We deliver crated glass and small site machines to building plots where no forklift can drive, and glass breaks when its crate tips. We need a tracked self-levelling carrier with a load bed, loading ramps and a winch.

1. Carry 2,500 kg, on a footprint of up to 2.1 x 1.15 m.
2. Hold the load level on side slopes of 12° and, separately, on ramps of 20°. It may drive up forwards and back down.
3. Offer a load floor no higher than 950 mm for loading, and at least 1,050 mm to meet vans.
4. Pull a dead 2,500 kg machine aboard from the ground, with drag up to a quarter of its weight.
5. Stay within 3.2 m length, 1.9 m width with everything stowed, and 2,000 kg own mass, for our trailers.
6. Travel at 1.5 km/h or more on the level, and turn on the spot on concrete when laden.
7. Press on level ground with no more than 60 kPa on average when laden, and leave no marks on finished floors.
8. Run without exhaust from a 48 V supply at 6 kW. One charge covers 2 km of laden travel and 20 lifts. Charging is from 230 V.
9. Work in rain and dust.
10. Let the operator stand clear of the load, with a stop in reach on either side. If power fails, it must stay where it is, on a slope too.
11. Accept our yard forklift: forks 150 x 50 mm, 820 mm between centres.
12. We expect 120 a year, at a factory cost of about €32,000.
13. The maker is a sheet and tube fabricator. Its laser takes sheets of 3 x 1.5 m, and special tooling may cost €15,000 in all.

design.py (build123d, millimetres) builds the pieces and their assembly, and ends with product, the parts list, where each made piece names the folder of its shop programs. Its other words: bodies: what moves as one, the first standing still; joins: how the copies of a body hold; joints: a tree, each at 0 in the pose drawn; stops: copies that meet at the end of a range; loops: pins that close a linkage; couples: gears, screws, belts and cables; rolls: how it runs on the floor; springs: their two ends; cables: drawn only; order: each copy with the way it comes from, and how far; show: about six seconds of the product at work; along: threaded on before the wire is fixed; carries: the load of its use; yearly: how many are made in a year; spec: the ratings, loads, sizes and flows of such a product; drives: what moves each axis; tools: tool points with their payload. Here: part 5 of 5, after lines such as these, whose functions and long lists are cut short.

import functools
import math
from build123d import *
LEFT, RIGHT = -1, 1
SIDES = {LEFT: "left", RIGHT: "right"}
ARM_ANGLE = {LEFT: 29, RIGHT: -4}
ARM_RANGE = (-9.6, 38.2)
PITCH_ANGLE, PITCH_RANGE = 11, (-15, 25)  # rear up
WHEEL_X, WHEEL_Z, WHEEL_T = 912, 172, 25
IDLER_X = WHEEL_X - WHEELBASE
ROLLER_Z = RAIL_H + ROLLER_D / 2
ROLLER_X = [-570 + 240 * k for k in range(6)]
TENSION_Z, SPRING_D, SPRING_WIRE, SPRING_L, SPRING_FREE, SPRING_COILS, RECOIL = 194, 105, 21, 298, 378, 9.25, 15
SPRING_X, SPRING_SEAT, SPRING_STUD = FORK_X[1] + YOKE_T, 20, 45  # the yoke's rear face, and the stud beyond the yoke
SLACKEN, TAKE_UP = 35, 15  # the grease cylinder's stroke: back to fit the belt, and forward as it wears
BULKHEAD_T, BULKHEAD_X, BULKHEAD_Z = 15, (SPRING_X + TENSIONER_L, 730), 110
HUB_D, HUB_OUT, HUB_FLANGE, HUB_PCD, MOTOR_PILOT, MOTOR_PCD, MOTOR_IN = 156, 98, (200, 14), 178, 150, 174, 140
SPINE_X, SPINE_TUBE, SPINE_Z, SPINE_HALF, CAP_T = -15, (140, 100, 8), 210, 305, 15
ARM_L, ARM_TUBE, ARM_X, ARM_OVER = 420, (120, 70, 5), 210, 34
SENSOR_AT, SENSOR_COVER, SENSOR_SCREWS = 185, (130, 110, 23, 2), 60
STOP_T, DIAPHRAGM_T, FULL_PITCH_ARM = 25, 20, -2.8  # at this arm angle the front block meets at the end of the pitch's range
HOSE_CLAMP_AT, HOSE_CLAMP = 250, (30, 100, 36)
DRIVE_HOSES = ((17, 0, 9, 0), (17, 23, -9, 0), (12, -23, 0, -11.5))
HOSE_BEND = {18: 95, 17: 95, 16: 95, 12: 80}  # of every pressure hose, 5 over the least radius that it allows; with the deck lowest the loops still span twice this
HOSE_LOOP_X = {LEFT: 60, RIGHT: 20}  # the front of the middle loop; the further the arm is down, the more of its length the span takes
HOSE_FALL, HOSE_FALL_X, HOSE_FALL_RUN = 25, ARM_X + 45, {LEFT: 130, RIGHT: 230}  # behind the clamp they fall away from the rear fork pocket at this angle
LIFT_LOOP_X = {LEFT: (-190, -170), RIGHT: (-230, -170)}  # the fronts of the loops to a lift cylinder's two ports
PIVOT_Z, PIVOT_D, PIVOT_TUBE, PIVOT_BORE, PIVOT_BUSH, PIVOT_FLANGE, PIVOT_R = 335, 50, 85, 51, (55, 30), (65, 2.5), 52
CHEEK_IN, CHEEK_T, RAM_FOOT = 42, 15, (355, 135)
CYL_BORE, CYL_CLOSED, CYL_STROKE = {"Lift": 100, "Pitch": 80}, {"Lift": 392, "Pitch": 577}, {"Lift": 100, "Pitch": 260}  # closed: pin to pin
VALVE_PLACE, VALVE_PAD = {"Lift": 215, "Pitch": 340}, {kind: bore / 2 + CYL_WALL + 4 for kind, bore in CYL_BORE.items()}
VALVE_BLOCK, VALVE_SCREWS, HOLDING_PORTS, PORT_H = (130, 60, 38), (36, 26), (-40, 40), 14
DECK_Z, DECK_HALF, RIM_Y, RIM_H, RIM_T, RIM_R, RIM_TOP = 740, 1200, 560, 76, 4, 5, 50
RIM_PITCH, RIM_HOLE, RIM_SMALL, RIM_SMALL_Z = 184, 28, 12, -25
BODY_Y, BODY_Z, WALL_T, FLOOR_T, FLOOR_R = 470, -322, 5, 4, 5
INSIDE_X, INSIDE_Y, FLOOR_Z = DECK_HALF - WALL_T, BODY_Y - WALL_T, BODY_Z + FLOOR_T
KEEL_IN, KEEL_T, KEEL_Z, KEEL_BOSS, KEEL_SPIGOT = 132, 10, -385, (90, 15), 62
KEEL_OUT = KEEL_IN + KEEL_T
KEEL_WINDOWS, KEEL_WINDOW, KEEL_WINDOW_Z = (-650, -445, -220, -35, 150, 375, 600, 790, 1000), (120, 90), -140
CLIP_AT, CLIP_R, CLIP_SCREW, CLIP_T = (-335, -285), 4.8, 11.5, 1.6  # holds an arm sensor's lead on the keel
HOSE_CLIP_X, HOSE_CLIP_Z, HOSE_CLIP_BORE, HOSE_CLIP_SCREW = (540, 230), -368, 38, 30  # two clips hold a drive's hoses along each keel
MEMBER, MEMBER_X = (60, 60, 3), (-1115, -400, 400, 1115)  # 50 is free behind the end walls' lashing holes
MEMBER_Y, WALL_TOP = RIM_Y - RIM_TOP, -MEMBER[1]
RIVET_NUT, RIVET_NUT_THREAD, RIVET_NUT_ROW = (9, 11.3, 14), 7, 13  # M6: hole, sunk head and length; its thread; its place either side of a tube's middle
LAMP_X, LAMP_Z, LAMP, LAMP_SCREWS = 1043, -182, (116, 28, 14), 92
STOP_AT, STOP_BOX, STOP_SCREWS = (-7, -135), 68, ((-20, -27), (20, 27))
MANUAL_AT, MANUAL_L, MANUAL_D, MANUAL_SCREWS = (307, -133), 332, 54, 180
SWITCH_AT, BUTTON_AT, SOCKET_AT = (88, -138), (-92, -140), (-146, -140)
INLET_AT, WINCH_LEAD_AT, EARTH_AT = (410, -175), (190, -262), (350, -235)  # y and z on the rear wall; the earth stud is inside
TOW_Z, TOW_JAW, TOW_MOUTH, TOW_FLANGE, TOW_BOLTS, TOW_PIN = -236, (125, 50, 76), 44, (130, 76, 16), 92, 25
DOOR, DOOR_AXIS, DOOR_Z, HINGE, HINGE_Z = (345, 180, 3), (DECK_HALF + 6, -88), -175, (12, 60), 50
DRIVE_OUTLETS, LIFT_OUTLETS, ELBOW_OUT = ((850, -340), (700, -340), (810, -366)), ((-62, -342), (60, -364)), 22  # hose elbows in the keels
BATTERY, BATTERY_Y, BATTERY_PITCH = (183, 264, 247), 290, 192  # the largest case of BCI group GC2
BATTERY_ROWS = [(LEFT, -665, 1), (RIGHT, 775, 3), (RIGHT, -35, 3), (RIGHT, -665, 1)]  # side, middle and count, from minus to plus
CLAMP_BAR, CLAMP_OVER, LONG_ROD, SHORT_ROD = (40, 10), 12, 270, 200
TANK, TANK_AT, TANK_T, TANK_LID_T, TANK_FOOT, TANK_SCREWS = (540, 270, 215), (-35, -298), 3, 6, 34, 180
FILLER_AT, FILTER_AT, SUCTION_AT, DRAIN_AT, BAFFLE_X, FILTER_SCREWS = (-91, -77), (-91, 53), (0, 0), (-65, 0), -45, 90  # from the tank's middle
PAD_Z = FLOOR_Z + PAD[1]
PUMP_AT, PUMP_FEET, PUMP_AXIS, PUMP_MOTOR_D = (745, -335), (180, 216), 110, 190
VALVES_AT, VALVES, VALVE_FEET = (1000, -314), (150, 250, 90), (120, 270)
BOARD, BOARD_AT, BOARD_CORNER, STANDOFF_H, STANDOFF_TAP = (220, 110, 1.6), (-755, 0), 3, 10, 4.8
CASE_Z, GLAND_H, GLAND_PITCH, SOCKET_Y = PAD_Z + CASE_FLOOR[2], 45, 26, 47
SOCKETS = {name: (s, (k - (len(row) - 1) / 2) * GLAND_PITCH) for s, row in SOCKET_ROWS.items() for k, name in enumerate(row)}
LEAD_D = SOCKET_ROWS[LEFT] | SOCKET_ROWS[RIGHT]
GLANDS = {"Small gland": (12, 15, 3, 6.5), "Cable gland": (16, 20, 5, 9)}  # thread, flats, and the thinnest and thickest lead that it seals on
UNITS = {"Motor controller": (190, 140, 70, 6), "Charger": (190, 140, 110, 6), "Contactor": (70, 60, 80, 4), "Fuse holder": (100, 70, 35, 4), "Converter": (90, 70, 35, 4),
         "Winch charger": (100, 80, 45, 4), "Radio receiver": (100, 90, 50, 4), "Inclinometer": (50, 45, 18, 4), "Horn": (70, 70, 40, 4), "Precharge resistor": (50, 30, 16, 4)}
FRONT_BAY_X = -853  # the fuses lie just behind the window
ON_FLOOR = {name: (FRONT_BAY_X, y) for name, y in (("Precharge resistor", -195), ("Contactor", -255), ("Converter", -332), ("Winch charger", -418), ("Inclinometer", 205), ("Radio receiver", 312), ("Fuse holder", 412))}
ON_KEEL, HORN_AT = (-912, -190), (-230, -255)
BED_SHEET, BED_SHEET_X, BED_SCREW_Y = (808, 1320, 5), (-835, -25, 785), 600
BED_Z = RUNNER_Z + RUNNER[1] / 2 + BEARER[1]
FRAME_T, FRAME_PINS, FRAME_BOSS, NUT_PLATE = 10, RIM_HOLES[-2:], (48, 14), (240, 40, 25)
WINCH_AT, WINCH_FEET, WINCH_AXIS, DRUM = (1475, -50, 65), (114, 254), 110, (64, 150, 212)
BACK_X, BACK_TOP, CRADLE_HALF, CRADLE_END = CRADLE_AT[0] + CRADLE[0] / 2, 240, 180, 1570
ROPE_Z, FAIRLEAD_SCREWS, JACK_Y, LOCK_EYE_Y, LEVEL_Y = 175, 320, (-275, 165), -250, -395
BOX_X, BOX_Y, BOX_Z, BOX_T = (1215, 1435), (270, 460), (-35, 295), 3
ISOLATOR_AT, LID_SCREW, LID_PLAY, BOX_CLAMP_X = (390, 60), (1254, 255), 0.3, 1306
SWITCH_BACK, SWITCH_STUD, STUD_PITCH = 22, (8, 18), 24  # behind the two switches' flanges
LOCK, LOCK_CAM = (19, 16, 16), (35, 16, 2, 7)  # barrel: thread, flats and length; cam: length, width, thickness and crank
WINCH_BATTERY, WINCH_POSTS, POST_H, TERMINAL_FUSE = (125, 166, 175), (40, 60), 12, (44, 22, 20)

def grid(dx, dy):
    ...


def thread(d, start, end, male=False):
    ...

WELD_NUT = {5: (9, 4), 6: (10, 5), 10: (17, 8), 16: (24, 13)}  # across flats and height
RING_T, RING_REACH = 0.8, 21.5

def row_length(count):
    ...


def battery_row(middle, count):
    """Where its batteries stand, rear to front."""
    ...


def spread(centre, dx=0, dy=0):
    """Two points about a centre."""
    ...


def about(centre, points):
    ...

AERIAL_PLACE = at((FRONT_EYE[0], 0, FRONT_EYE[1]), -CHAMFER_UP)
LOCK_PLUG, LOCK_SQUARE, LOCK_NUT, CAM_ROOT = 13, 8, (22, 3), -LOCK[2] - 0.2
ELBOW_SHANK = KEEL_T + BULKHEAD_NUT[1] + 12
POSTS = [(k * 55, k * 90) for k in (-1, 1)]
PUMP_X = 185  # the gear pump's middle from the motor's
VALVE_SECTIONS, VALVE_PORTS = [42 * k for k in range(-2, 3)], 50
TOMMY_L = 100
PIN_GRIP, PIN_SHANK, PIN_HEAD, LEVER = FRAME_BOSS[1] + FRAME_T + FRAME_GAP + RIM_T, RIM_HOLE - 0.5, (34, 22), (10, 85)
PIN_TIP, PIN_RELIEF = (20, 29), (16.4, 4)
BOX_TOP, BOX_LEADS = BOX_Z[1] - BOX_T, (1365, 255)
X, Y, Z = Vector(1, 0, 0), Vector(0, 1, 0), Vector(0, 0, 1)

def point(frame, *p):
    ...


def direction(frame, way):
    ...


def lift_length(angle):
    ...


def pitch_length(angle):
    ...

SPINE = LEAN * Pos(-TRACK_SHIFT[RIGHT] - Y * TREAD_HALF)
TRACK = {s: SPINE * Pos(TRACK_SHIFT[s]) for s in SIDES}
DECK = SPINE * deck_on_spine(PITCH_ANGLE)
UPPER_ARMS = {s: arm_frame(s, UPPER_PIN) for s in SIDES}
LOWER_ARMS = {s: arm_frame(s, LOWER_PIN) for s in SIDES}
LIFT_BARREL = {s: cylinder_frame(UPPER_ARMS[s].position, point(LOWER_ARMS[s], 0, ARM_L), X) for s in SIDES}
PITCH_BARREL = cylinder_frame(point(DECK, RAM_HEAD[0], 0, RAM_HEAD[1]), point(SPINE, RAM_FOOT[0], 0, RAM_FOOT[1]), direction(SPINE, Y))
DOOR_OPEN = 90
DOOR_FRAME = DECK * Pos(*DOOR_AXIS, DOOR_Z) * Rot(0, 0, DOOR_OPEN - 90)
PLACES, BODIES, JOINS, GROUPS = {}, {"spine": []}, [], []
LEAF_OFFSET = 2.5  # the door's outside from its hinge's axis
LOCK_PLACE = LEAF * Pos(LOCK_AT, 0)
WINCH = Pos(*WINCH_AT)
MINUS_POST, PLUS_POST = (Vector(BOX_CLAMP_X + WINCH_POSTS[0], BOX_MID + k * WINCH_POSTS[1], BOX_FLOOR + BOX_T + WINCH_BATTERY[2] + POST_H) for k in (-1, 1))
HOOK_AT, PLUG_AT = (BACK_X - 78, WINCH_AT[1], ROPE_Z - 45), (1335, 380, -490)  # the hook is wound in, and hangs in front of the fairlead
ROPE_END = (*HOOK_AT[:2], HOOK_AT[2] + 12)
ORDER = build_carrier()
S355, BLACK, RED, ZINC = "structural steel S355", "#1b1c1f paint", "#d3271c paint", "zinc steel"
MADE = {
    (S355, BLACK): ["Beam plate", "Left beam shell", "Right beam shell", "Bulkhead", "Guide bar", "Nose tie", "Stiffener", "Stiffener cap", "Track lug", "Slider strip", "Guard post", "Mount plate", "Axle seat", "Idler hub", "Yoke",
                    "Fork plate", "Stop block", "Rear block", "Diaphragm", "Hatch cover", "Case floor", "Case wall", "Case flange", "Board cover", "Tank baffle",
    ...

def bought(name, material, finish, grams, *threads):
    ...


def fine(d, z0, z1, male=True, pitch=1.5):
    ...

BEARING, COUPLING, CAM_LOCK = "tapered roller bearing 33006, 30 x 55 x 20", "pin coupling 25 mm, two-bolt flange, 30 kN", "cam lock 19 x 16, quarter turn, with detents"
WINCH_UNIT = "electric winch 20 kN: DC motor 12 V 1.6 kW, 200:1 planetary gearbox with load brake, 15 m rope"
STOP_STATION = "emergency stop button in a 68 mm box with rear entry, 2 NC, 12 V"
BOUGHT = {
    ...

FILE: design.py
    "Aerial": bought("puck aerial with M16 neck", "ABS", "black plastic", 50, fine(16, 0, -14)),
    "Radio receiver": bought("radio control receiver 12 V, with two stop relays, CAN and a cable-control input", "PA6", "yellow plastic", 450),
    "Inclinometer": bought("two-axis inclinometer sensor 12 V, 0.5 to 4.5 V out", "PA6", "black plastic", 80),
    "Standoff": bought("hexagon standoff M3 x 10, male and female", "brass", "brass", 2, thread(3, (0, 0, 0), (0, 0, -FLOOR_T), True), thread(3, (0, 0, STANDOFF_H), (0, 0, STANDOFF_H - 7))),
    "Lamp": bought("LED side marker lamp 12 V 1 W, amber", "PC", "#f0b45a plastic", 35),
    "Stop base": bought(STOP_STATION, "ABS", "grey plastic", 71, *[thread(4, (x, y, 0), (x, y, 12)) for x, y in STOP_SCREWS]),
    "Stop lid": bought(STOP_STATION, "ABS", "yellow plastic", 40),
    "Stop head": bought(STOP_STATION, "PA6", "red plastic", 28),
    "Main switch": bought("two-pole battery main switch 48 V 250 A, with key", "PA6", "black plastic", 220),
    "Isolator": bought("battery isolator switch 12 V 250 A, mushroom knob", "PA6", "red plastic", 380),
    "Charging inlet": bought("mains inlet 230 V 16 A with its coupler", "PA6", "grey plastic", 200),
    "Mains plug": bought("mains plug 230 V 16 A", "PVC", "grey plastic", 70),
    "Reset button": bought("panel push button M16, 2 NO, 12 V", "stainless steel", "steel", 25, fine(16, 0, -20)),
    "Remote socket": bought("panel socket M16 for the cable remote, with cap", "brass", "steel", 70, fine(16, 0, -20)),
    "Winch socket": bought("sealed five-pole panel socket M16, 16 A, with its plug", "PA6", "black plastic", 40, fine(16, 0, -20)),
    "Manual holder": bought("document tube with screw cap", "PP", "black plastic", 240, *[thread(6, (x, 0, 0), (x, 0, 17)) for x, _ in spread((0, 0), MANUAL_SCREWS)]),
    "Hinge pin": bought("weld-on hinge 12 x 60, pin half", "mild steel S235", RED, 32),
    "Hinge socket": bought("weld-on hinge 12 x 60, socket half", "mild steel S235", BLACK, 20),
    "Cam lock": bought(CAM_LOCK, "zinc", "chrome", 18, fine(LOCK[0], 0, -LOCK[2], pitch=1)),
    "Lock plug": bought(CAM_LOCK, "zinc", "chrome", 14, thread(5, (0, 0, CAM_ROOT - LOCK_CAM[2] + 0.1), (0, 0, CAM_ROOT + 8))),
    "Lock nut": bought("barrel nut M19 x 1", "steel", ZINC, 3, fine(LOCK[0], 0, LOCK_NUT[1], False, 1)),
    "Lock tongue": bought("cam lock tongue 35, cranked 7", "steel", ZINC, 10),
    "Tow jaw": bought(COUPLING, "cast steel", ZINC, 2900),
    "Tow pin": bought(COUPLING, "steel", ZINC, 440),
    "Ramp pin": bought("self-locking ball pin 12 x 90 with pull ring", "stainless steel", "steel", 115),
    "Rivet nut": bought("blind rivet nut M6, countersunk head, steel", "steel", ZINC, 4, thread(6, (0, 0, RIVET_NUT_THREAD - RIVET_NUT[2]), (0, 0, -RIVET_NUT[2]))),
    "Earth stud": bought("weld stud M6 x 12, ISO 13918 PT, steel 4.8, copper plated", "mild steel S235", "copper plated steel", 2.3, thread(6, (0, 0, 2), (0, 0, 12), True)),
    "Ring terminal": bought("crimp ring terminal M6, 1.5-2.5 mm2, for the earth wire", "copper, tinned", "tin", 1.2),
    "Bonded seal": bought("bonded seal M6, 6.7 x 11 x 1", "steel", ZINC, 0.4),
    "Eye bolt": bought("eye bolt DIN 580 M10", "steel", ZINC, 110, thread(10, (0, 0, 0), (0, 0, -17), True)),
    "Tommy screw": bought("tommy screw DIN 6304 M12 x 100", "steel", ZINC, 180, thread(12, (0, 0, TOMMY_L), (0, 0, 0), True)),
    "Pin lever": {"bought": "ISO2338 10x85"},
    **{name: bought(f"cable gland M{d} x 1.5 for {thinnest} to {thickest} mm", "PA6", "black plastic", {12: 3.5, 16: 6}[d], fine(d, 0, -8)) for name, (d, _, thinnest, thickest) in GLANDS.items()},
    "Hose clip": bought("lined hose clip DIN 3016, 38 x 20, for an M5 screw", "steel", ZINC, 32),
    "Lead clip": bought("lined cable clip for a 5 mm lead and an M5 screw", "steel", ZINC, 4),
    "Grommet": bought("rubber grommet 50 x 40 for a 3 mm panel", "rubber", "black rubber", 8),
    "Washer M5": {"bought": "ISO7089 M5", "finish": ZINC},
    "Tube plug": bought("ribbed tube plug 80 x 80", "LDPE", "#2a2c30 plastic", 45),
    "Level": bought("self-adhesive circular spirit level 70", "acrylic", "white plastic", 45),
    "Winch": bought(WINCH_UNIT, "aluminium", BLACK, 17000, *[thread(10, (x, y, 0), (x, y, 24)) for x, y in grid(*WINCH_FEET)]),
    "Winch drum": bought(WINCH_UNIT, "steel", "dark grey paint", 6500),
    "Fairlead": bought("roller fairlead, bolt centres 320", "steel", ZINC, 4200),
    "Hook": bought("winch hook 2 t", "steel", ZINC, 330),
    "Washer M16": bought("large washer ISO 7093 M16 x 50", "steel", ZINC, 41),
    "Pivot washer": bought("extra large washer ISO 7094 M16 x 56", "steel", ZINC, 87),
    **{f"Weld nut M{d}": bought(f"weld nut DIN 929 M{d}", "mild steel S235", "steel", grams, thread(d, (0, 0, 0), (0, 0, WELD_NUT[d][1]))) for d, grams in ((5, 1.6), (6, 2.3), (10, 11), (16, 30))},
}
# Every screw that goes into a tapped hole or a weld nut gets thread locker, which is not drawn
STANDARDS = {"Bolt": "ISO4017", "Cap screw": "ISO4762", "Sunk screw": "ISO10642", "Set screw": "ISO4026", "Nut": "ISO4032", "Nyloc nut": "ISO7040", "Stud": "ROD"}
PIECES = {name: {"folder": name.lower().replace(" ", "_"), "material": material, "finish": finish} for (material, finish), names in MADE.items() for name in names}
PIECES |= BOUGHT | {name: {"bought": f"{STANDARDS[kind]} M{size}", "finish": ZINC} for name in PLACES for kind, _, size in [name.partition(" M")] if kind in STANDARDS}
PIECES["Cap screw M10x40"]["finish"] = "blackened steel"
PIECES["Frame pin"]["threads"] = [thread(PIN_TIP[0], (0, 0, -PIN_GRIP - PIN_RELIEF[1]), (0, 0, -PIN_GRIP - PIN_TIP[1]), True)]
PIECES["Nut plate"]["threads"] = [thread(PIN_TIP[0], (x, 0, 0), (x, 0, NUT_PLATE[2])) for x, _ in spread((0, 0), RIM_PITCH)]
for name, row in (("Long frame", row_length(3)), ("Short frame", BATTERY[0]), ("Box frame", WINCH_BATTERY[0])):
    PIECES[name]["threads"] = [thread(8, (x, 0, CLAMP_BAR[1]), (x, 0, 0)) for x, _ in spread((0, 0), row + 2 * CLAMP_OVER)]


def hinge(name, on, moves, frame, p, axis, **more):
    return {"name": name, "type": "hinge", "on": on, "moves": moves, "at": point(frame, p), "axis": direction(frame, axis), **more}


def ram_travel(kind, length):
    return [CYL_CLOSED[kind] - length, CYL_CLOSED[kind] + CYL_STROKE[kind] - length]


def slide(name, on, moves, frame, travel, **more):
    return {"name": name, "type": "slide", "on": on, "moves": moves, "at": frame.position, "axis": direction(frame, X), "range": travel, **more}


def loop(a, b, frame, p, axis):
    return {"between": [a, b], "at": point(frame, p), "axis": direction(frame, axis)}


JOINTS, LOOPS, COUPLES, DRIVES, SPRINGS, STOPS = [], [], [], [], [], []

for n, (s, side) in enumerate(SIDES.items(), 1):
    track, upper, lower, tensioner = f"{side} track", f"{side} upper arms", f"{side} lower arms", f"{side} tensioner"
    JOINTS += [
        hinge(f"{side} lift", "spine", upper, UPPER_ARMS[s], Vector(), -X, range=[a - ARM_ANGLE[s] for a in ARM_RANGE]),
        hinge(f"{side} knee", upper, track, UPPER_ARMS[s], Y * ARM_L, X),
        hinge(f"{side} lower pivot", "spine", lower, LOWER_ARMS[s], Vector(), -X),
        hinge(f"{side} cylinder pivot", "spine", f"{side} barrel", UPPER_ARMS[s], Vector(), -X),
        slide(f"{side} ram", f"{side} barrel", f"{side} rod", LIFT_BARREL[s], ram_travel("Lift", lift_length(ARM_ANGLE[s]))),
        hinge(f"{side} drive", track, f"{side} sprocket", TRACK[s], Vector(WHEEL_X, 0, WHEEL_Z), -Y),
        slide(f"{side} tension", track, tensioner, TRACK[s] * Pos(BULKHEAD_X[0], 0, TENSION_Z), [-TAKE_UP, SLACKEN], holds_by=[f"Tensioner-{n}", f"Tensioner ram-{n}"]),
        slide(f"{side} recoil", tensioner, f"{side} fork", TRACK[s] * Pos(SPRING_X, 0, TENSION_Z), [0, RECOIL]),
        hinge(f"{side} idler", f"{side} fork", f"{side} idler", TRACK[s], Vector(IDLER_X, 0, WHEEL_Z), -Y),
        *[hinge(f"{side} roller {k}", track, f"{side} roller {k}", TRACK[s], Vector(x, 0, ROLLER_Z), -Y) for k, x in enumerate(ROLLER_X, 1)],
    ]
    LOOPS += [loop(body, track, LOWER_ARMS[s], Y * ARM_L, X) for body in (lower, f"{side} rod")]
    COUPLES.append({"follows": f"{side} idler", "drive": f"{side} drive", "between": [f"Idler disc-{n}", f"Sprocket-{n}"], "belt": f"Belt-{n}"})
    SPRINGS.append({"copy": f"Recoil spring-{n}", "from": [f"{side} fork", point(TRACK[s], SPRING_X, 0, TENSION_Z)], "to": [tensioner, point(TRACK[s], SPRING_X + SPRING_L, 0, TENSION_Z)]})
    STOPS += [{"joint": f"{side} recoil", "at": travel, "between": [f"Yoke-{n}", stop]} for travel, stop in ((0, f"Nut M20-{3 * n - 2}"), (RECOIL, f"Tensioner-{n}"))]
    # Rated at 180 bar and peak at 200: the cylinder's 141 kN on its shortest lever of 97 mm; 20 cm3 through 45:1 at 85%.
    # A track turns at 53 degrees a second under rated torque, which takes the pump motor's 6 kW, and at its top speed on 10 cm3 with 15 l/min.
    DRIVES += [{"joint": f"{side} lift", "by": [f"Lift barrel-{n}", f"Lift rod-{n}"], "rated": 13700, "peak": 15200, "speed": 5, "brake": True},
               {"joint": f"{side} drive", "by": [f"Drive motor-{n}", f"Drive hub-{n}"], "rated": 2150, "peak": 2400, "speed": 190, "brake": True}]
# The stop blocks of the lower side end the pitch both ways: at -6 and 16 degrees with the deck lowest, and at the ends of its range once that side has risen by 50.
# The controller reads both arms' angles and ends the pitch, or the lowering, a degree short of the blocks; "after" names the lowest pose with the whole range
STOPS.append({"joint": "pitch", "at": PITCH_RANGE[1] - PITCH_ANGLE, "between": ["Stop pad-3", "Stop block-2"]})
# The door opens until it meets the nose of the tow jaw.
JAW_NOSE = Vector(DECK_HALF + TOW_JAW[0], 0) - Vector(DOOR_AXIS)
DOOR_STOP = math.degrees(math.acos((TOW_JAW[1] / 2 - LEAF_OFFSET) / JAW_NOSE.length) - math.atan2(JAW_NOSE.X, JAW_NOSE.Y))
JOINTS += [
    hinge("pitch", "spine", "deck", SPINE, Vector(SPINE_X, 0, PIVOT_Z), -Y, range=[a - PITCH_ANGLE for a in PITCH_RANGE], after={"right lift": FULL_PITCH_ARM - ARM_ANGLE[RIGHT]}),
    hinge("pitch cylinder pivot", "deck", "pitch barrel", PITCH_BARREL, Vector(), Y),
    slide("pitch ram", "pitch barrel", "pitch rod", PITCH_BARREL, ram_travel("Pitch", pitch_length(PITCH_ANGLE))),
    hinge("winch", "deck", "drum", DECK * WINCH, Z * WINCH_AXIS, Y),
    hinge("door", "deck", "door", DOOR_FRAME, Vector(), Z, range=[-DOOR_OPEN, round(DOOR_STOP + 90 - DOOR_OPEN, 1)], holds_by="hand", lifts_off=True),
    hinge("lock", "door", "lock", DOOR_FRAME * LOCK_PLACE, Vector(), Z, range=[0, 90], holds_by=["Cam lock-1", "Lock plug-1"]),
]
JOINTS += [hinge(body, "deck", body, DECK, Vector(end), Y, slack=True) for body, end in (("hook", ROPE_END), ("plug", PLUG_AT))]
LOOPS.append(loop("pitch rod", "spine", SPINE, Vector(RAM_FOOT[0], 0, RAM_FOOT[1]), Y))
# The pitch cylinder pulls 62 kN on its shortest lever of 259 mm; tipped 15 degrees for loading, it holds 29 kN m at 205 bar. Its port relief lets it push 70 kN at most.
# The winch pulls 20 kN on its first layer.
DRIVES += [{"joint": "pitch", "by": ["Pitch barrel-1", "Pitch rod-1"], "rated": 16000, "peak": 17800, "speed": 3, "brake": True},
           {"joint": "winch", "by": ["Winch-1", "Winch drum-1"], "rated": 720, "peak": 800, "speed": 106, "brake": True}]


# ================================================================ cables and hoses
# Plugs, ties and edge guards along them are left out, and a multicore is drawn as one lead

FRAMES = {"deck": DECK, "hook": DECK, "plug": DECK, "pitch barrel": PITCH_BARREL}
for s, side in SIDES.items():
    FRAMES |= {f"{side} upper arms": UPPER_ARMS[s], f"{side} barrel": LIFT_BARREL[s], f"{side} track": TRACK[s]}


def cable(d, *way, finish="black rubber", bend=None, elbows=()):
    """Runs through corners, each rounded to the radius bend, or to four diameters where there is room, as are those in elbows; a body's name says in whose frame the next corners lie."""
    body, corners = "deck", []
    for item in way:
        if isinstance(item, str):
            body = item
        else:
            corners.append((body, point(FRAMES[body], *item)))
    legs = [b - a for (_, a), (_, b) in zip(corners, corners[1:])]
    room = [leg.length * (0.95 if k in (0, len(legs) - 1) else 0.48) for k, leg in enumerate(legs)]
    through, swept = [[*corners[0], legs[0].normalized()]], [k % (len(legs) - 1) for k in elbows]
    for k, (body, corner) in enumerate(corners[1:-1]):
        turn = math.tan(math.radians(legs[k].get_angle(legs[k + 1])) / 2)
        reach = bend * turn if bend and k not in swept else min(4 * d * turn, room[k], room[k + 1])
        through += [[body, corner + leg.normalized() * (reach * sign), leg.normalized()] for leg, sign in ((legs[k], -1), (legs[k + 1], 1))]
    return {"d": d, "finish": finish, "through": [*through, [*corners[-1], legs[-1].normalized()]]}


RED_LEAD, OVER_KEEL, UNDER_MEMBER, KEEL_LANE, WALL_LANE, SWITCH_LANE = "#c8202a rubber", WALL_TOP + 28, WALL_TOP - 20, KEEL_OUT + 9, INSIDE_Y - 8, BODY_Y - SWITCH_BACK - 9
UNIT_TOP, POST_Z = ON_KEEL[1] + UNITS["Charger"][1] / 2, FLOOR_Z + BATTERY[2] + 18


def on_unit(name, dx=0, dy=0):
    """A terminal on top of a unit that stands on the floor."""
    return ON_FLOOR[name][0] + dx, ON_FLOOR[name][1] + dy, FLOOR_Z + UNITS[name][2]


def on_keel(s, dx, out):
    """A terminal on top of the motor controller (left) or the charger (right)."""
    return ON_KEEL[0] + dx, s * (KEEL_OUT + out), UNIT_TOP


def at_height(p, z):
    return p[0], p[1], z


def rising(p, z):
    return [p, at_height(p, z)]


def falling(p, z):
    return [at_height(p, z), p]


def bridge(a, b, z):
    return [*rising(a, z), *falling(b, z)]


def from_board(socket, z):
    """From a socket's mouth, out through its gland and up beside the keel to z."""
    s, along = SOCKETS[socket]
    x = BOARD_AT[0] + along
    return [*rising((x, s * SOCKET_Y, CASE_Z + STANDOFF_H + BOARD[2] + 7), CASE_Z + GLAND_H), *rising((x, s * (KEEL_IN - 8), CASE_Z + GLAND_H), z)]


def to_wall(socket, s, x, z, lane, end):
    """From the board over the keel, along a side wall and into the back of what is fixed there."""
    start = from_board(socket, OVER_KEEL)
    return [*start, *falling((start[-1][0], s * lane, z), OVER_KEEL), (x, s * lane, z), (x, s * end, z)]


def battery_link(a, b):
    """Ducks under a cross member that lies between its posts."""
    dips = [member + math.copysign(MEMBER[0] / 2 + 8, p[0] - member) for member in MEMBER_X if (a[0] < member) != (b[0] < member) for p in (a, b)]
    return cable(12, a, *[(x, a[1] + (b[1] - a[1]) * (x - a[0]) / (b[0] - a[0]), WALL_TOP - 8) for x in dips], b)


def power_leads():
    """35 mm2, from plus through fuse, main switch, contactor and controller to the pump motor."""
    posts = [[(x + dx, s * BATTERY_Y + dy, POST_Z) for dx, dy in POSTS[::-s]] for s, middle, count in BATTERY_ROWS for x in battery_row(middle, count)]
    (minus, first), (second, _), plus = posts[0], posts[1], posts[-1][1]
    fuse_in, fuse_out, contactor = on_unit("Fuse holder", 28, -16), on_unit("Fuse holder", -28, -16), on_unit("Contactor", 18)
    stud_in, stud_out = ((SWITCH_AT[0] + k * STUD_PITCH / 2, SWITCH_LANE, SWITCH_AT[1] - SWITCH_STUD[0] / 2) for k in (1, -1))
    leads = [battery_link(a, b) for (_, a), (b, _) in zip(posts[1:], posts[2:])]
    leads += [cable(12, first, (-600, -KEEL_IN, -36), (-585, KEEL_LANE, -36), (-470, KEEL_LANE, UNDER_MEMBER), (860, KEEL_LANE, UNDER_MEMBER), (950, KEEL_LANE, -36), (second[0], 230, -36), second),
              cable(12, minus, (on_keel(LEFT, -75, 40)[0], minus[1], POST_Z), *falling(on_keel(LEFT, -75, 40), POST_Z)),
              cable(12, plus, (fuse_in[0], plus[1], POST_Z), *falling(fuse_in, POST_Z), finish=RED_LEAD),
              cable(12, *rising(fuse_out, -222), (-780, SWITCH_LANE, -222), *falling(stud_in, -222), finish=RED_LEAD),
              cable(12, *rising(stud_out, -200), *rising((-795, SWITCH_LANE, -200), -10), (-795, -150, -10), *falling(contactor, -10), finish=RED_LEAD),
              cable(12, *bridge(on_unit("Contactor", -18), on_keel(LEFT, -43, 40), -50), finish=RED_LEAD)]
    for dx in (18, -18):  # the precharge resistor bridges the contactor's studs
        stud, gap = on_unit("Contactor", dx, 8), ON_FLOOR["Contactor"][1] + UNITS["Contactor"][1] / 2 + 6
        leads.append(cable(3, *rising(on_unit("Precharge resistor", dx, 5), FLOOR_Z + 35), *rising((stud[0], gap, FLOOR_Z + 35), stud[2] + 20), *falling(stud, stud[2] + 20), finish=RED_LEAD))
    for k, d in enumerate((6, 12, 12, 12)):  # the motor's sensor lead and its three phases
        start, lane, x, y = on_keel(LEFT, -20 + 21 * k, 20 if d < 12 else 40), 7 - 16 * k, KEEL_WINDOWS[6] + 30 - 16 * k, PUMP_AT[1] + 24 - 16 * k
        box = (PUMP_AT[0] + 20, y, PAD_Z + PUMP_AXIS + PUMP_MOTOR_D / 2 + 20)
        leads.append(cable(d, *rising(start, -45), (start[0], lane, -45), (-720, lane, UNDER_MEMBER), (450, lane, UNDER_MEMBER), (x, lane, -120), (x, -225 - 7 * k, -115), (x + 80, y, box[2]), box))
    return leads


def supply_leads():
    """The mains, the charger's leads, and those of the converter and the winch's charger."""
    inlet, ring, back = DECK_HALF - SWITCH_BACK, (INSIDE_X - 3, EARTH_AT[0] + RING_REACH, EARTH_AT[1]), DECK_HALF - 20
    pole_in, pole_out = ((SWITCH_AT[0] + 8 * k, INSIDE_Y - 11, SWITCH_AT[1] - 20) for k in (1, -1))
    return [
        cable(9, (DECK_HALF + 108, *INLET_AT), (DECK_HALF + 160, *INLET_AT), (DECK_HALF + 168, 395, -320), at_height(PLUG_AT, PLUG_AT[2] + 45), "plug", PLUG_AT),
        cable(8, (inlet, *INLET_AT), (inlet - 50, *INLET_AT), (inlet - 50, KEEL_LANE, -100), (-780, KEEL_LANE, -100), (ON_KEEL[0] + UNITS["Charger"][0] / 2, KEEL_OUT + 25, -150)),
        cable(3.5, (inlet, INLET_AT[0], INLET_AT[1] - 14), (inlet - 20, INLET_AT[0], INLET_AT[1] - 14), (inlet - 20, INLET_AT[0] + 10, ring[2]), (ring[0], ring[1] + 30, ring[2]), ring, finish="#8db52a rubber"),
        cable(6, *bridge(on_keel(RIGHT, -30, 60), on_unit("Fuse holder", -40, 18), -80), finish=RED_LEAD),
        cable(6, *bridge(on_keel(RIGHT, -60, 60), on_keel(LEFT, -75, 20), -25)),
        cable(5, *rising(on_unit("Fuse holder", 38, 18), -250), (-760, pole_in[1], -250), *falling(pole_in, -250), finish=RED_LEAD),
        cable(5, *rising(pole_out, -238), *rising((-810, pole_out[1], -238), -6), *falling(on_unit("Converter", 8, 15), -6), finish=RED_LEAD),
        cable(5, *rising(on_unit("Fuse holder", -14, 18), -14), *falling(on_unit("Winch charger", -35, 20), -14), finish=RED_LEAD),
        *[cable(5, *bridge(on_keel(LEFT, dx, 58), on_unit(unit, -35, -15), -90)) for dx, unit in ((-62, "Converter"), (-86, "Winch charger"))],
        cable(LEAD_D["supply"], *from_board("supply", OVER_KEEL), *falling(on_unit("Converter", 32, -15), OVER_KEEL)),
        cable(7, *rising(on_unit("Winch charger", 35), -20), (-640, -KEEL_LANE, -20), (-640, 40, -20), (-640, 40, UNDER_MEMBER), (450, 40, UNDER_MEMBER), (560, 60, -125), (640, KEEL_LANE, -125), (1080, KEEL_LANE, -125),
              (1130, WINCH_LEAD_AT[0], WINCH_LEAD_AT[1] + 4), (back, WINCH_LEAD_AT[0], WINCH_LEAD_AT[1] + 4)),
    ]


def control_leads():
    high, top, back = OVER_KEEL + 8, ARM_TUBE[1] / 2 + 10, BODY_Y - 20
    beside = (FRONT_BAY_X, KEEL_OUT + UNITS["Charger"][2] + 7, FLOOR_Z + 10)
    leads = [cable(LEAD_D["contactor"], *from_board("contactor", high), *falling(on_unit("Contactor", 0, -20), high)),
             cable(LEAD_D["motor controller"], *from_board("motor controller", OVER_KEEL), *falling(on_keel(LEFT, 75, 50), OVER_KEEL)),
             cable(LEAD_D["charger"], *from_board("charger", OVER_KEEL), *falling(on_keel(RIGHT, 75, 50), OVER_KEEL)),
             cable(LEAD_D["receiver"], *from_board("receiver", OVER_KEEL), *falling(on_unit("Radio receiver", 10, -20), OVER_KEEL)),
             cable(LEAD_D["deck"], *from_board("deck", high), *falling(beside, high), (FRONT_BAY_X, ON_FLOOR["Inclinometer"][1] + UNITS["Inclinometer"][1] / 2, beside[2])),
             cable(LEAD_D["reset"], *to_wall("reset", RIGHT, *BUTTON_AT, 428, back)),
             cable(5, (SOCKET_AT[0], back, SOCKET_AT[1]), (SOCKET_AT[0], 428, SOCKET_AT[1] - 8), (SOCKET_AT[0] - 20, 428, -185), (-785, 428, -185), *falling(on_unit("Radio receiver", 38, 20), -185)),
             cable(5, point(AERIAL_PLACE, 0, 0, -14), point(AERIAL_PLACE, 0, 0, -80), (-1030, 60, OVER_KEEL), (-1030, 260, OVER_KEEL), *falling(on_unit("Radio receiver", -35), OVER_KEEL)),
             cable(LEAD_D["horn"], *from_board("horn", -172), *falling((HORN_AT[0], 20 - KEEL_IN, HORN_AT[1] + UNITS["Horn"][1] / 2), -172)),
             cable(LEAD_D["valves"], *from_board("valves", KEEL_WINDOW_Z), (KEEL_WINDOWS[0] + 30, -KEEL_LANE, KEEL_WINDOW_Z), (430, -KEEL_LANE, KEEL_WINDOW_Z), (560, -KEEL_LANE, -185), (900, -KEEL_LANE, -185),
                   *falling((VALVES_AT[0] - 34, VALVES_AT[1] + 116, PAD_Z + VALVES[2]), -185)),
             cable(LEAD_D["winch"], *from_board("winch", KEEL_WINDOW_Z), (KEEL_WINDOWS[0] + 40, KEEL_LANE, KEEL_WINDOW_Z), (1070, KEEL_LANE, KEEL_WINDOW_Z), (1120, WINCH_LEAD_AT[0], WINCH_LEAD_AT[1] - 4),
                   (DECK_HALF - 20, WINCH_LEAD_AT[0], WINCH_LEAD_AT[1] - 4))]
    for s, side in SIDES.items():
        front, lane, lamps, arm = -s * ARM_X, s * WALL_LANE, from_board(f"{side} lamps", OVER_KEEL), from_board(f"{side} arm", -195)
        leads += [cable(LEAD_D[f"{side} lamps"], *lamps, (lamps[-1][0], lane, OVER_KEEL), *falling((-LAMP_X - 2.2, lane, LAMP_Z), OVER_KEEL), (-LAMP_X - 2.2, s * BODY_Y, LAMP_Z)),
                  cable(LEAD_D[f"{side} lamps"], (2.2 - LAMP_X, s * BODY_Y, LAMP_Z), (2.2 - LAMP_X, lane, LAMP_Z), (40 - LAMP_X, lane, WALL_TOP - 12), *falling((LAMP_X, lane, LAMP_Z), WALL_TOP - 12), (LAMP_X, s * BODY_Y, LAMP_Z)),
                  cable(LEAD_D[f"{side} stop"], *to_wall(f"{side} stop", s, STOP_AT[0], STOP_AT[1] + 3, 443, BODY_Y)),
                  cable(LEAD_D[f"{side} arm"], *arm, (arm[-1][0] + 40, s * 100, -195), (CLIP_AT[0] - 90, s * 100, -195), *rising((CLIP_AT[0], s * (KEEL_IN - CLIP_R), -195), -375), f"{side} upper arms", (front - s * 200, 30, top),
                        (front - s * 200, 110, top), (front - s * 120, 110, top), (front - s * 120, SENSOR_AT, top), (front - s * UNITS["Inclinometer"][1] / 2, SENSOR_AT, top))]
    return leads


def winch_leads():
    """Battery, fuse, isolator, the contactors on the winch, its motor; the lead from the body, and its control cores on to the contactors; the rope."""
    (x, y, z), (slot, high), fuse, minus = WINCH_AT, BOX_LEADS, tuple(PLUS_POST + Vector(-TERMINAL_FUSE[1], 0, TERMINAL_FUSE[2])), tuple(MINUS_POST)
    axis, box, back, (middle, level) = z + WINCH_AXIS, x - 55, BOX_X[1] - SWITCH_BACK - 9, ISOLATOR_AT
    tap, r = (fuse[1] - TERMINAL_FUSE[1] / 2, fuse[2] - 10), SWITCH_STUD[0] / 2
    return [cable(11, *bridge(fuse, (back, middle, level + STUD_PITCH / 2 + r), high), finish=RED_LEAD),
            cable(11, (back, middle - r, level - STUD_PITCH / 2), *rising((back, middle - 45, level - STUD_PITCH / 2), 170), (slot + 9, middle - 50, high), (slot + 9, y - 205, high), (box, y - 205, high), finish=RED_LEAD),
            cable(11, minus, (slot - 9, minus[1], high), (slot - 9, y - 230, high), (box, y - 230, high)),
            *[cable(9, (box, y - 276 + dy, axis + 75), (x - 104, y - 288 + dy, axis + 25), (x - 100, y - 290 + dy, axis - 55), (x - 50, y - 288 + dy, axis - 108), (x - 10, y - 280 + dy, axis - 60), finish=RED_LEAD) for dy in (0, 13, 26)],
            cable(8, (DECK_HALF + 42, *WINCH_LEAD_AT), (1270, *WINCH_LEAD_AT), (1310, BOX_Y[0] - 30, -295), (1355, BOX_Y[0] - 30, -220), (1345, BOX_Y[0] - 30, -100), (slot, BOX_Y[0] - 36, high - 12), (slot, 330, high - 12),
                  (fuse[0] + 12, tap[0] - 30, tap[1]), (fuse[0] + 12, *tap)),
            cable(5, (fuse[0] - 4, *tap), (fuse[0] - 4, tap[0] - 30, tap[1]), (slot, 320, high + 12), (slot, y - 255, high + 12), (box, y - 255, high + 12)),
            cable(8, (x - 15, y, axis - DRUM[0] / 2 - 24), (BACK_X - 20, y, ROPE_Z - 6), at_height(ROPE_END, ROPE_Z - 6), "hook", ROPE_END, finish="steel")]


def hose(d, *way, elbows=()):
    """A pressure hose; elbows names the corners, first (0) or last (-1), that are the swept steel elbows of its ends."""
    return cable(d, *way, bend=HOSE_BEND[d], elbows=elbows)


def valve_port(section, k):
    return VALVES_AT[0] + k * VALVE_PORTS / 2, VALVES_AT[1] + VALVE_SECTIONS[section], PAD_Z + VALVES[2] + 12


def to_elbow(s, outlet, lane, z):
    """Down the tunnel and into the shank of a hose elbow."""
    return [*falling((outlet[0], s * lane, outlet[1]), z), (outlet[0], s * (KEEL_OUT - ELBOW_SHANK), outlet[1])]


def through_tunnel(s, n, x, z):
    """A drive's hose from the keel's window at x and z to its elbow; the rear one passes the pitch cylinder's eye, below it on the left and above it on the right."""
    outlet = DRIVE_OUTLETS[n]
    if n:
        return [(x, s * 60, z), *to_elbow(s, outlet, 60, z)]
    if s == LEFT:
        return [*rising((x + 8, -76, z), outlet[1]), *to_elbow(s, outlet, 76, z)[1:]]
    return [(x, -KEEL_IN, z), *to_elbow(s, outlet, 60, z - 30)]


def drive_hose(s, outlet, d, lane, across, up):
    """From its elbow through both clips on the keel, in a loop to the clamp on the rear arm, then down behind the arm to the drive."""
    (x, z), elbow, side = outlet, KEEL_OUT + ELBOW_OUT, SIDES[s]
    y, level, loop = s * (elbow + across), HOSE_CLIP_Z + up, HOSE_LOOP_X[s] - lane
    clamp, high, inboard, run = HOSE_CLAMP_AT + lane, (ARM_TUBE[1] + HOSE_CLAMP[2]) / 2, -s * (MOTOR_IN - 18), HOSE_FALL_RUN[s]
    into_bundle = [(x - 122, y + s * across, level + across), (x - 200, y, level)] if across > 0 else [(x - 122, y, level)]  # the outer hose swings round the other two elbows
    return hose(d, (x - 40, s * elbow, z), (x - 67, s * elbow, z), *into_bundle, (HOSE_CLIP_X[1] - 20, y, level), (loop, y, level - 25),
                f"{side} upper arms", (s * (loop - SPINE_X), clamp, high), (s * HOSE_FALL_X, clamp, high), (s * (HOSE_FALL_X + run), clamp, high - run * math.tan(math.radians(HOSE_FALL))),
                f"{side} track", (640, inboard - s * (42 - lane), WHEEL_Z + 15 - lane), (740, inboard, WHEEL_Z - lane), (WHEEL_X - 65, inboard, WHEEL_Z - lane))


def hoses():
    """Tank, pump, valve bank, filter; from the bank through the elbows in the keels to the drives and lift cylinders, and straight to the pitch cylinder."""
    lid, pump, shaft, bank = PAD_Z + TANK[2] + TANK_LID_T, PUMP_AT[0] - PUMP_X, PAD_Z + PUMP_AXIS, PAD_Z + VALVES[2]
    (suction, (filter_x, filter_y)), elbow, back = about(TANK_AT, (SUCTION_AT, FILTER_AT)), KEEL_OUT + ELBOW_OUT, VALVES_AT[1] + 114
    lines = [cable(32, (suction[0] + 45, suction[1], lid + 26), (300, suction[1], lid + 26), (420, PUMP_AT[1], shaft), (pump - 45, PUMP_AT[1], shaft)),
             hose(18, *rising((pump, PUMP_AT[1], shaft + 50), -60), (pump + 140, VALVES_AT[1] - 114, -60), *falling((VALVES_AT[0], VALVES_AT[1] - 114, bank), -60), elbows=[0]),
             cable(22, *rising((VALVES_AT[0], back, bank), -70), (520, back, -70), (450, back, UNDER_MEMBER), (350, back, UNDER_MEMBER), (270, back, lid + 28), (100, back, lid + 28), (0, filter_y, lid + 28),
                   (filter_x + 52, filter_y, lid + 28))]
    for n, k in enumerate((-1, 1)):
        pitch_port, lift_port = ((VALVE_PLACE[kind] + HOLDING_PORTS[n], 0, VALVE_PAD[kind] + VALVE_BLOCK[2] + PORT_H) for kind in ("Pitch", "Lift"))
        lines.append(hose(12, *rising(valve_port(2, k), -48 + 14 * n), (760, 12 * k, -48 + 14 * n), "pitch barrel", *falling(pitch_port, pitch_port[2] + 110)))
        for section, (s, side) in enumerate(SIDES.items()):
            over, along, (x, z), loop = -16 - 14 * section, UNDER_MEMBER - 18 * n, LIFT_OUTLETS[n], LIFT_LOOP_X[s][n]
            lines.append(hose(12, *rising(valve_port(section, k), over), (600 + 40 * n, s * 76, over), (470, s * 76, along), *to_elbow(s, LIFT_OUTLETS[n], 76, along), elbows=[-1]))
            lines.append(hose(12, (x - 40, s * elbow, z), (loop, s * (elbow + 10 * n), z), f"{side} barrel", (lift_port[0], s * (SPINE_X - loop), lift_port[2] + 40),
                              *falling(lift_port, lift_port[2] + 60), elbows=[-1]))
            through = KEEL_WINDOW_Z + 11 * k - 12 * s
            lines.append(hose(16, *rising(valve_port(3 + section, k), through), *through_tunnel(s, n, valve_port(3, k)[0], through), elbows=[0, -1]))
    for s, side in SIDES.items():
        drain = filter_x - 8 * s
        lines.append(cable(10, (drain, filter_y + 33, lid + 42), (drain, s * 96, lid + 42), (drain + 200, s * 96, UNDER_MEMBER), (560, s * 96, UNDER_MEMBER), *to_elbow(s, DRIVE_OUTLETS[2], 76, UNDER_MEMBER)))
        lines += [drive_hose(s, outlet, *sizes) for outlet, sizes in zip(DRIVE_OUTLETS, DRIVE_HOSES)]
    return lines


# 48 V rail: eight 6 V 220 Ah batteries in series, 200 A fuse, main switch, contactor, 300 A controller, three phases to the pump motor, all on 35 mm2.
#   The controller holds the motor to 6 kW (142 A from the battery; 155 A at the relief valve), and turns it down when its thermistor is hot.
#   With the main switch on, 100 ohms across the contactor charge its 10 mF in 3 s (0.6 A at most, which cannot turn the pump). It reports their voltage on CAN,
#   and the processor closes the contactor only within 3 V of the battery's, and only if the mirror contact has shown it open.
# Charging: mains plug, inlet with an earth wire to the body's own stud, charger (230 V 6 A in, fused; 48 V 25 A out), 6 mm2 through the 40 A fuse to the battery.
# 12 V rail: 10 A fuse, the main switch's second pole, converter (13.8 V 15 A), control board, which draws 10 A at most. Each lead below has a keyed socket on it, a gland in its case, and carries both poles.
#   Every feed that leaves the board has a fuse of its own there, under the 3 A of its socket: 0.5 A for each inclinometer, each lamp string and the stop circuit;
#   1 A for horn, receiver and motor controller; 2 A for the contactor, the winch, each track's valve and the pitch valve; 2.5 A for both lift valves.
# Board outputs, one MOSFET each and a flyback diode at each coil: ten valve coils on one multicore (five at a time: 1.5 A for a track, 1 A for a cylinder), contactor coil (1 A),
#   four lamps (0.1 A each), horn (0.5 A), the winch's two contactor coils (1 A).
# Board inputs: the inclinometers of the deck and of both upper arms, which give the lift angles and read zero with a broken lead; the contactor's mirror contact; radio receiver and motor controller on CAN,
#   with a TVS array behind each of the two sockets.
#   The operator carries the receiver's transmitter, with its joysticks and stop button, and can plug it into the remote socket instead
# Stop circuit, two channels: each runs through one contact of both stop buttons and one of the receiver's stop relays to a force-guided relay, and the first through the charger's interlock too.
#   The two relays lie in series in the feed of all coils, hold themselves, and pull in only with the reset button; the processor reads their break contacts, and enables no restart if one has welded.
#   A stop drops the contactor and centres the valves: the hub brakes close without pressure, and the holding valves lock the cylinders.
# Winch rail: its own 12 V 28 Ah battery, 200 A fuse, isolator, contactors, motor 1.6 kW (250 A for the seconds of a full pull), on 35 mm2.
#   Its charger (48 V through the 5 A fuse; 14.4 V 10 A out) fills it through the winch socket and the 15 A fuse, whichever way main switch and isolator stand.
# Oil: 17.5 l, up to the gauge's middle with the deck level, in a 30 l tank with baffle and drain; gear pump (30 l/min at most), valve bank (200 bar), return filter; two hoses to each cylinder's holding valve, two and a drain to each hub drive.
#   Hose ends are drawn as part of the hose, and the passages inside fittings and valves are left out
CABLES = power_leads() + supply_leads() + control_leads() + winch_leads() + hoses()

PAYLOAD_KG = 2500
product = {
    "name": "Tracked self-levelling carrier, 2500 kg",
    "yearly": 120,
    "pieces": PIECES,
    "bodies": BODIES,
    "joins": JOINS,
    "joints": JOINTS,
    "loops": LOOPS,
    "couples": COUPLES,
    "springs": SPRINGS,
    "stops": STOPS,
    "drives": DRIVES,
    "cables": CABLES,
    "tools": [{"on": "Bed sheet-2", "at": point(DECK, BED_SHEET_X[1], 0, BED_Z + BED_SHEET[2]), "payload_kg": PAYLOAD_KG}],
    "carries": [{"on": ["Bed sheet-1", "Bed sheet-2", "Bed sheet-3"], "newtons": round(9.81 * PAYLOAD_KG)}],
    "order": ORDER,
    "rolls": {"along": [-1, 0, 0], "wheels": [[f"{side} drive", f"Sprocket-{n}"] for n, side in enumerate(SIDES.values(), 1)]},
    "show": [
        {"move": {"roll": 900, "pitch": -PITCH_ANGLE}, "seconds": 1.5},
        {"move": {"pitch": 15 - PITCH_ANGLE, **{f"{side} lift": ARM_RANGE[0] - ARM_ANGLE[s] for s, side in SIDES.items()}}, "seconds": 1.5},
        {"move": {"winch": 720}, "seconds": 1, "steady": True},
        {"move": {"pitch": -8 - PITCH_ANGLE, "left lift": 0, "right lift": 0}, "seconds": 1.5},
        {"move": {"roll": 0, "pitch": 0}, "seconds": 1.5},
    ],
    "spec": {"grams": 1800000, "volts": 48, "watts": 6000},
}
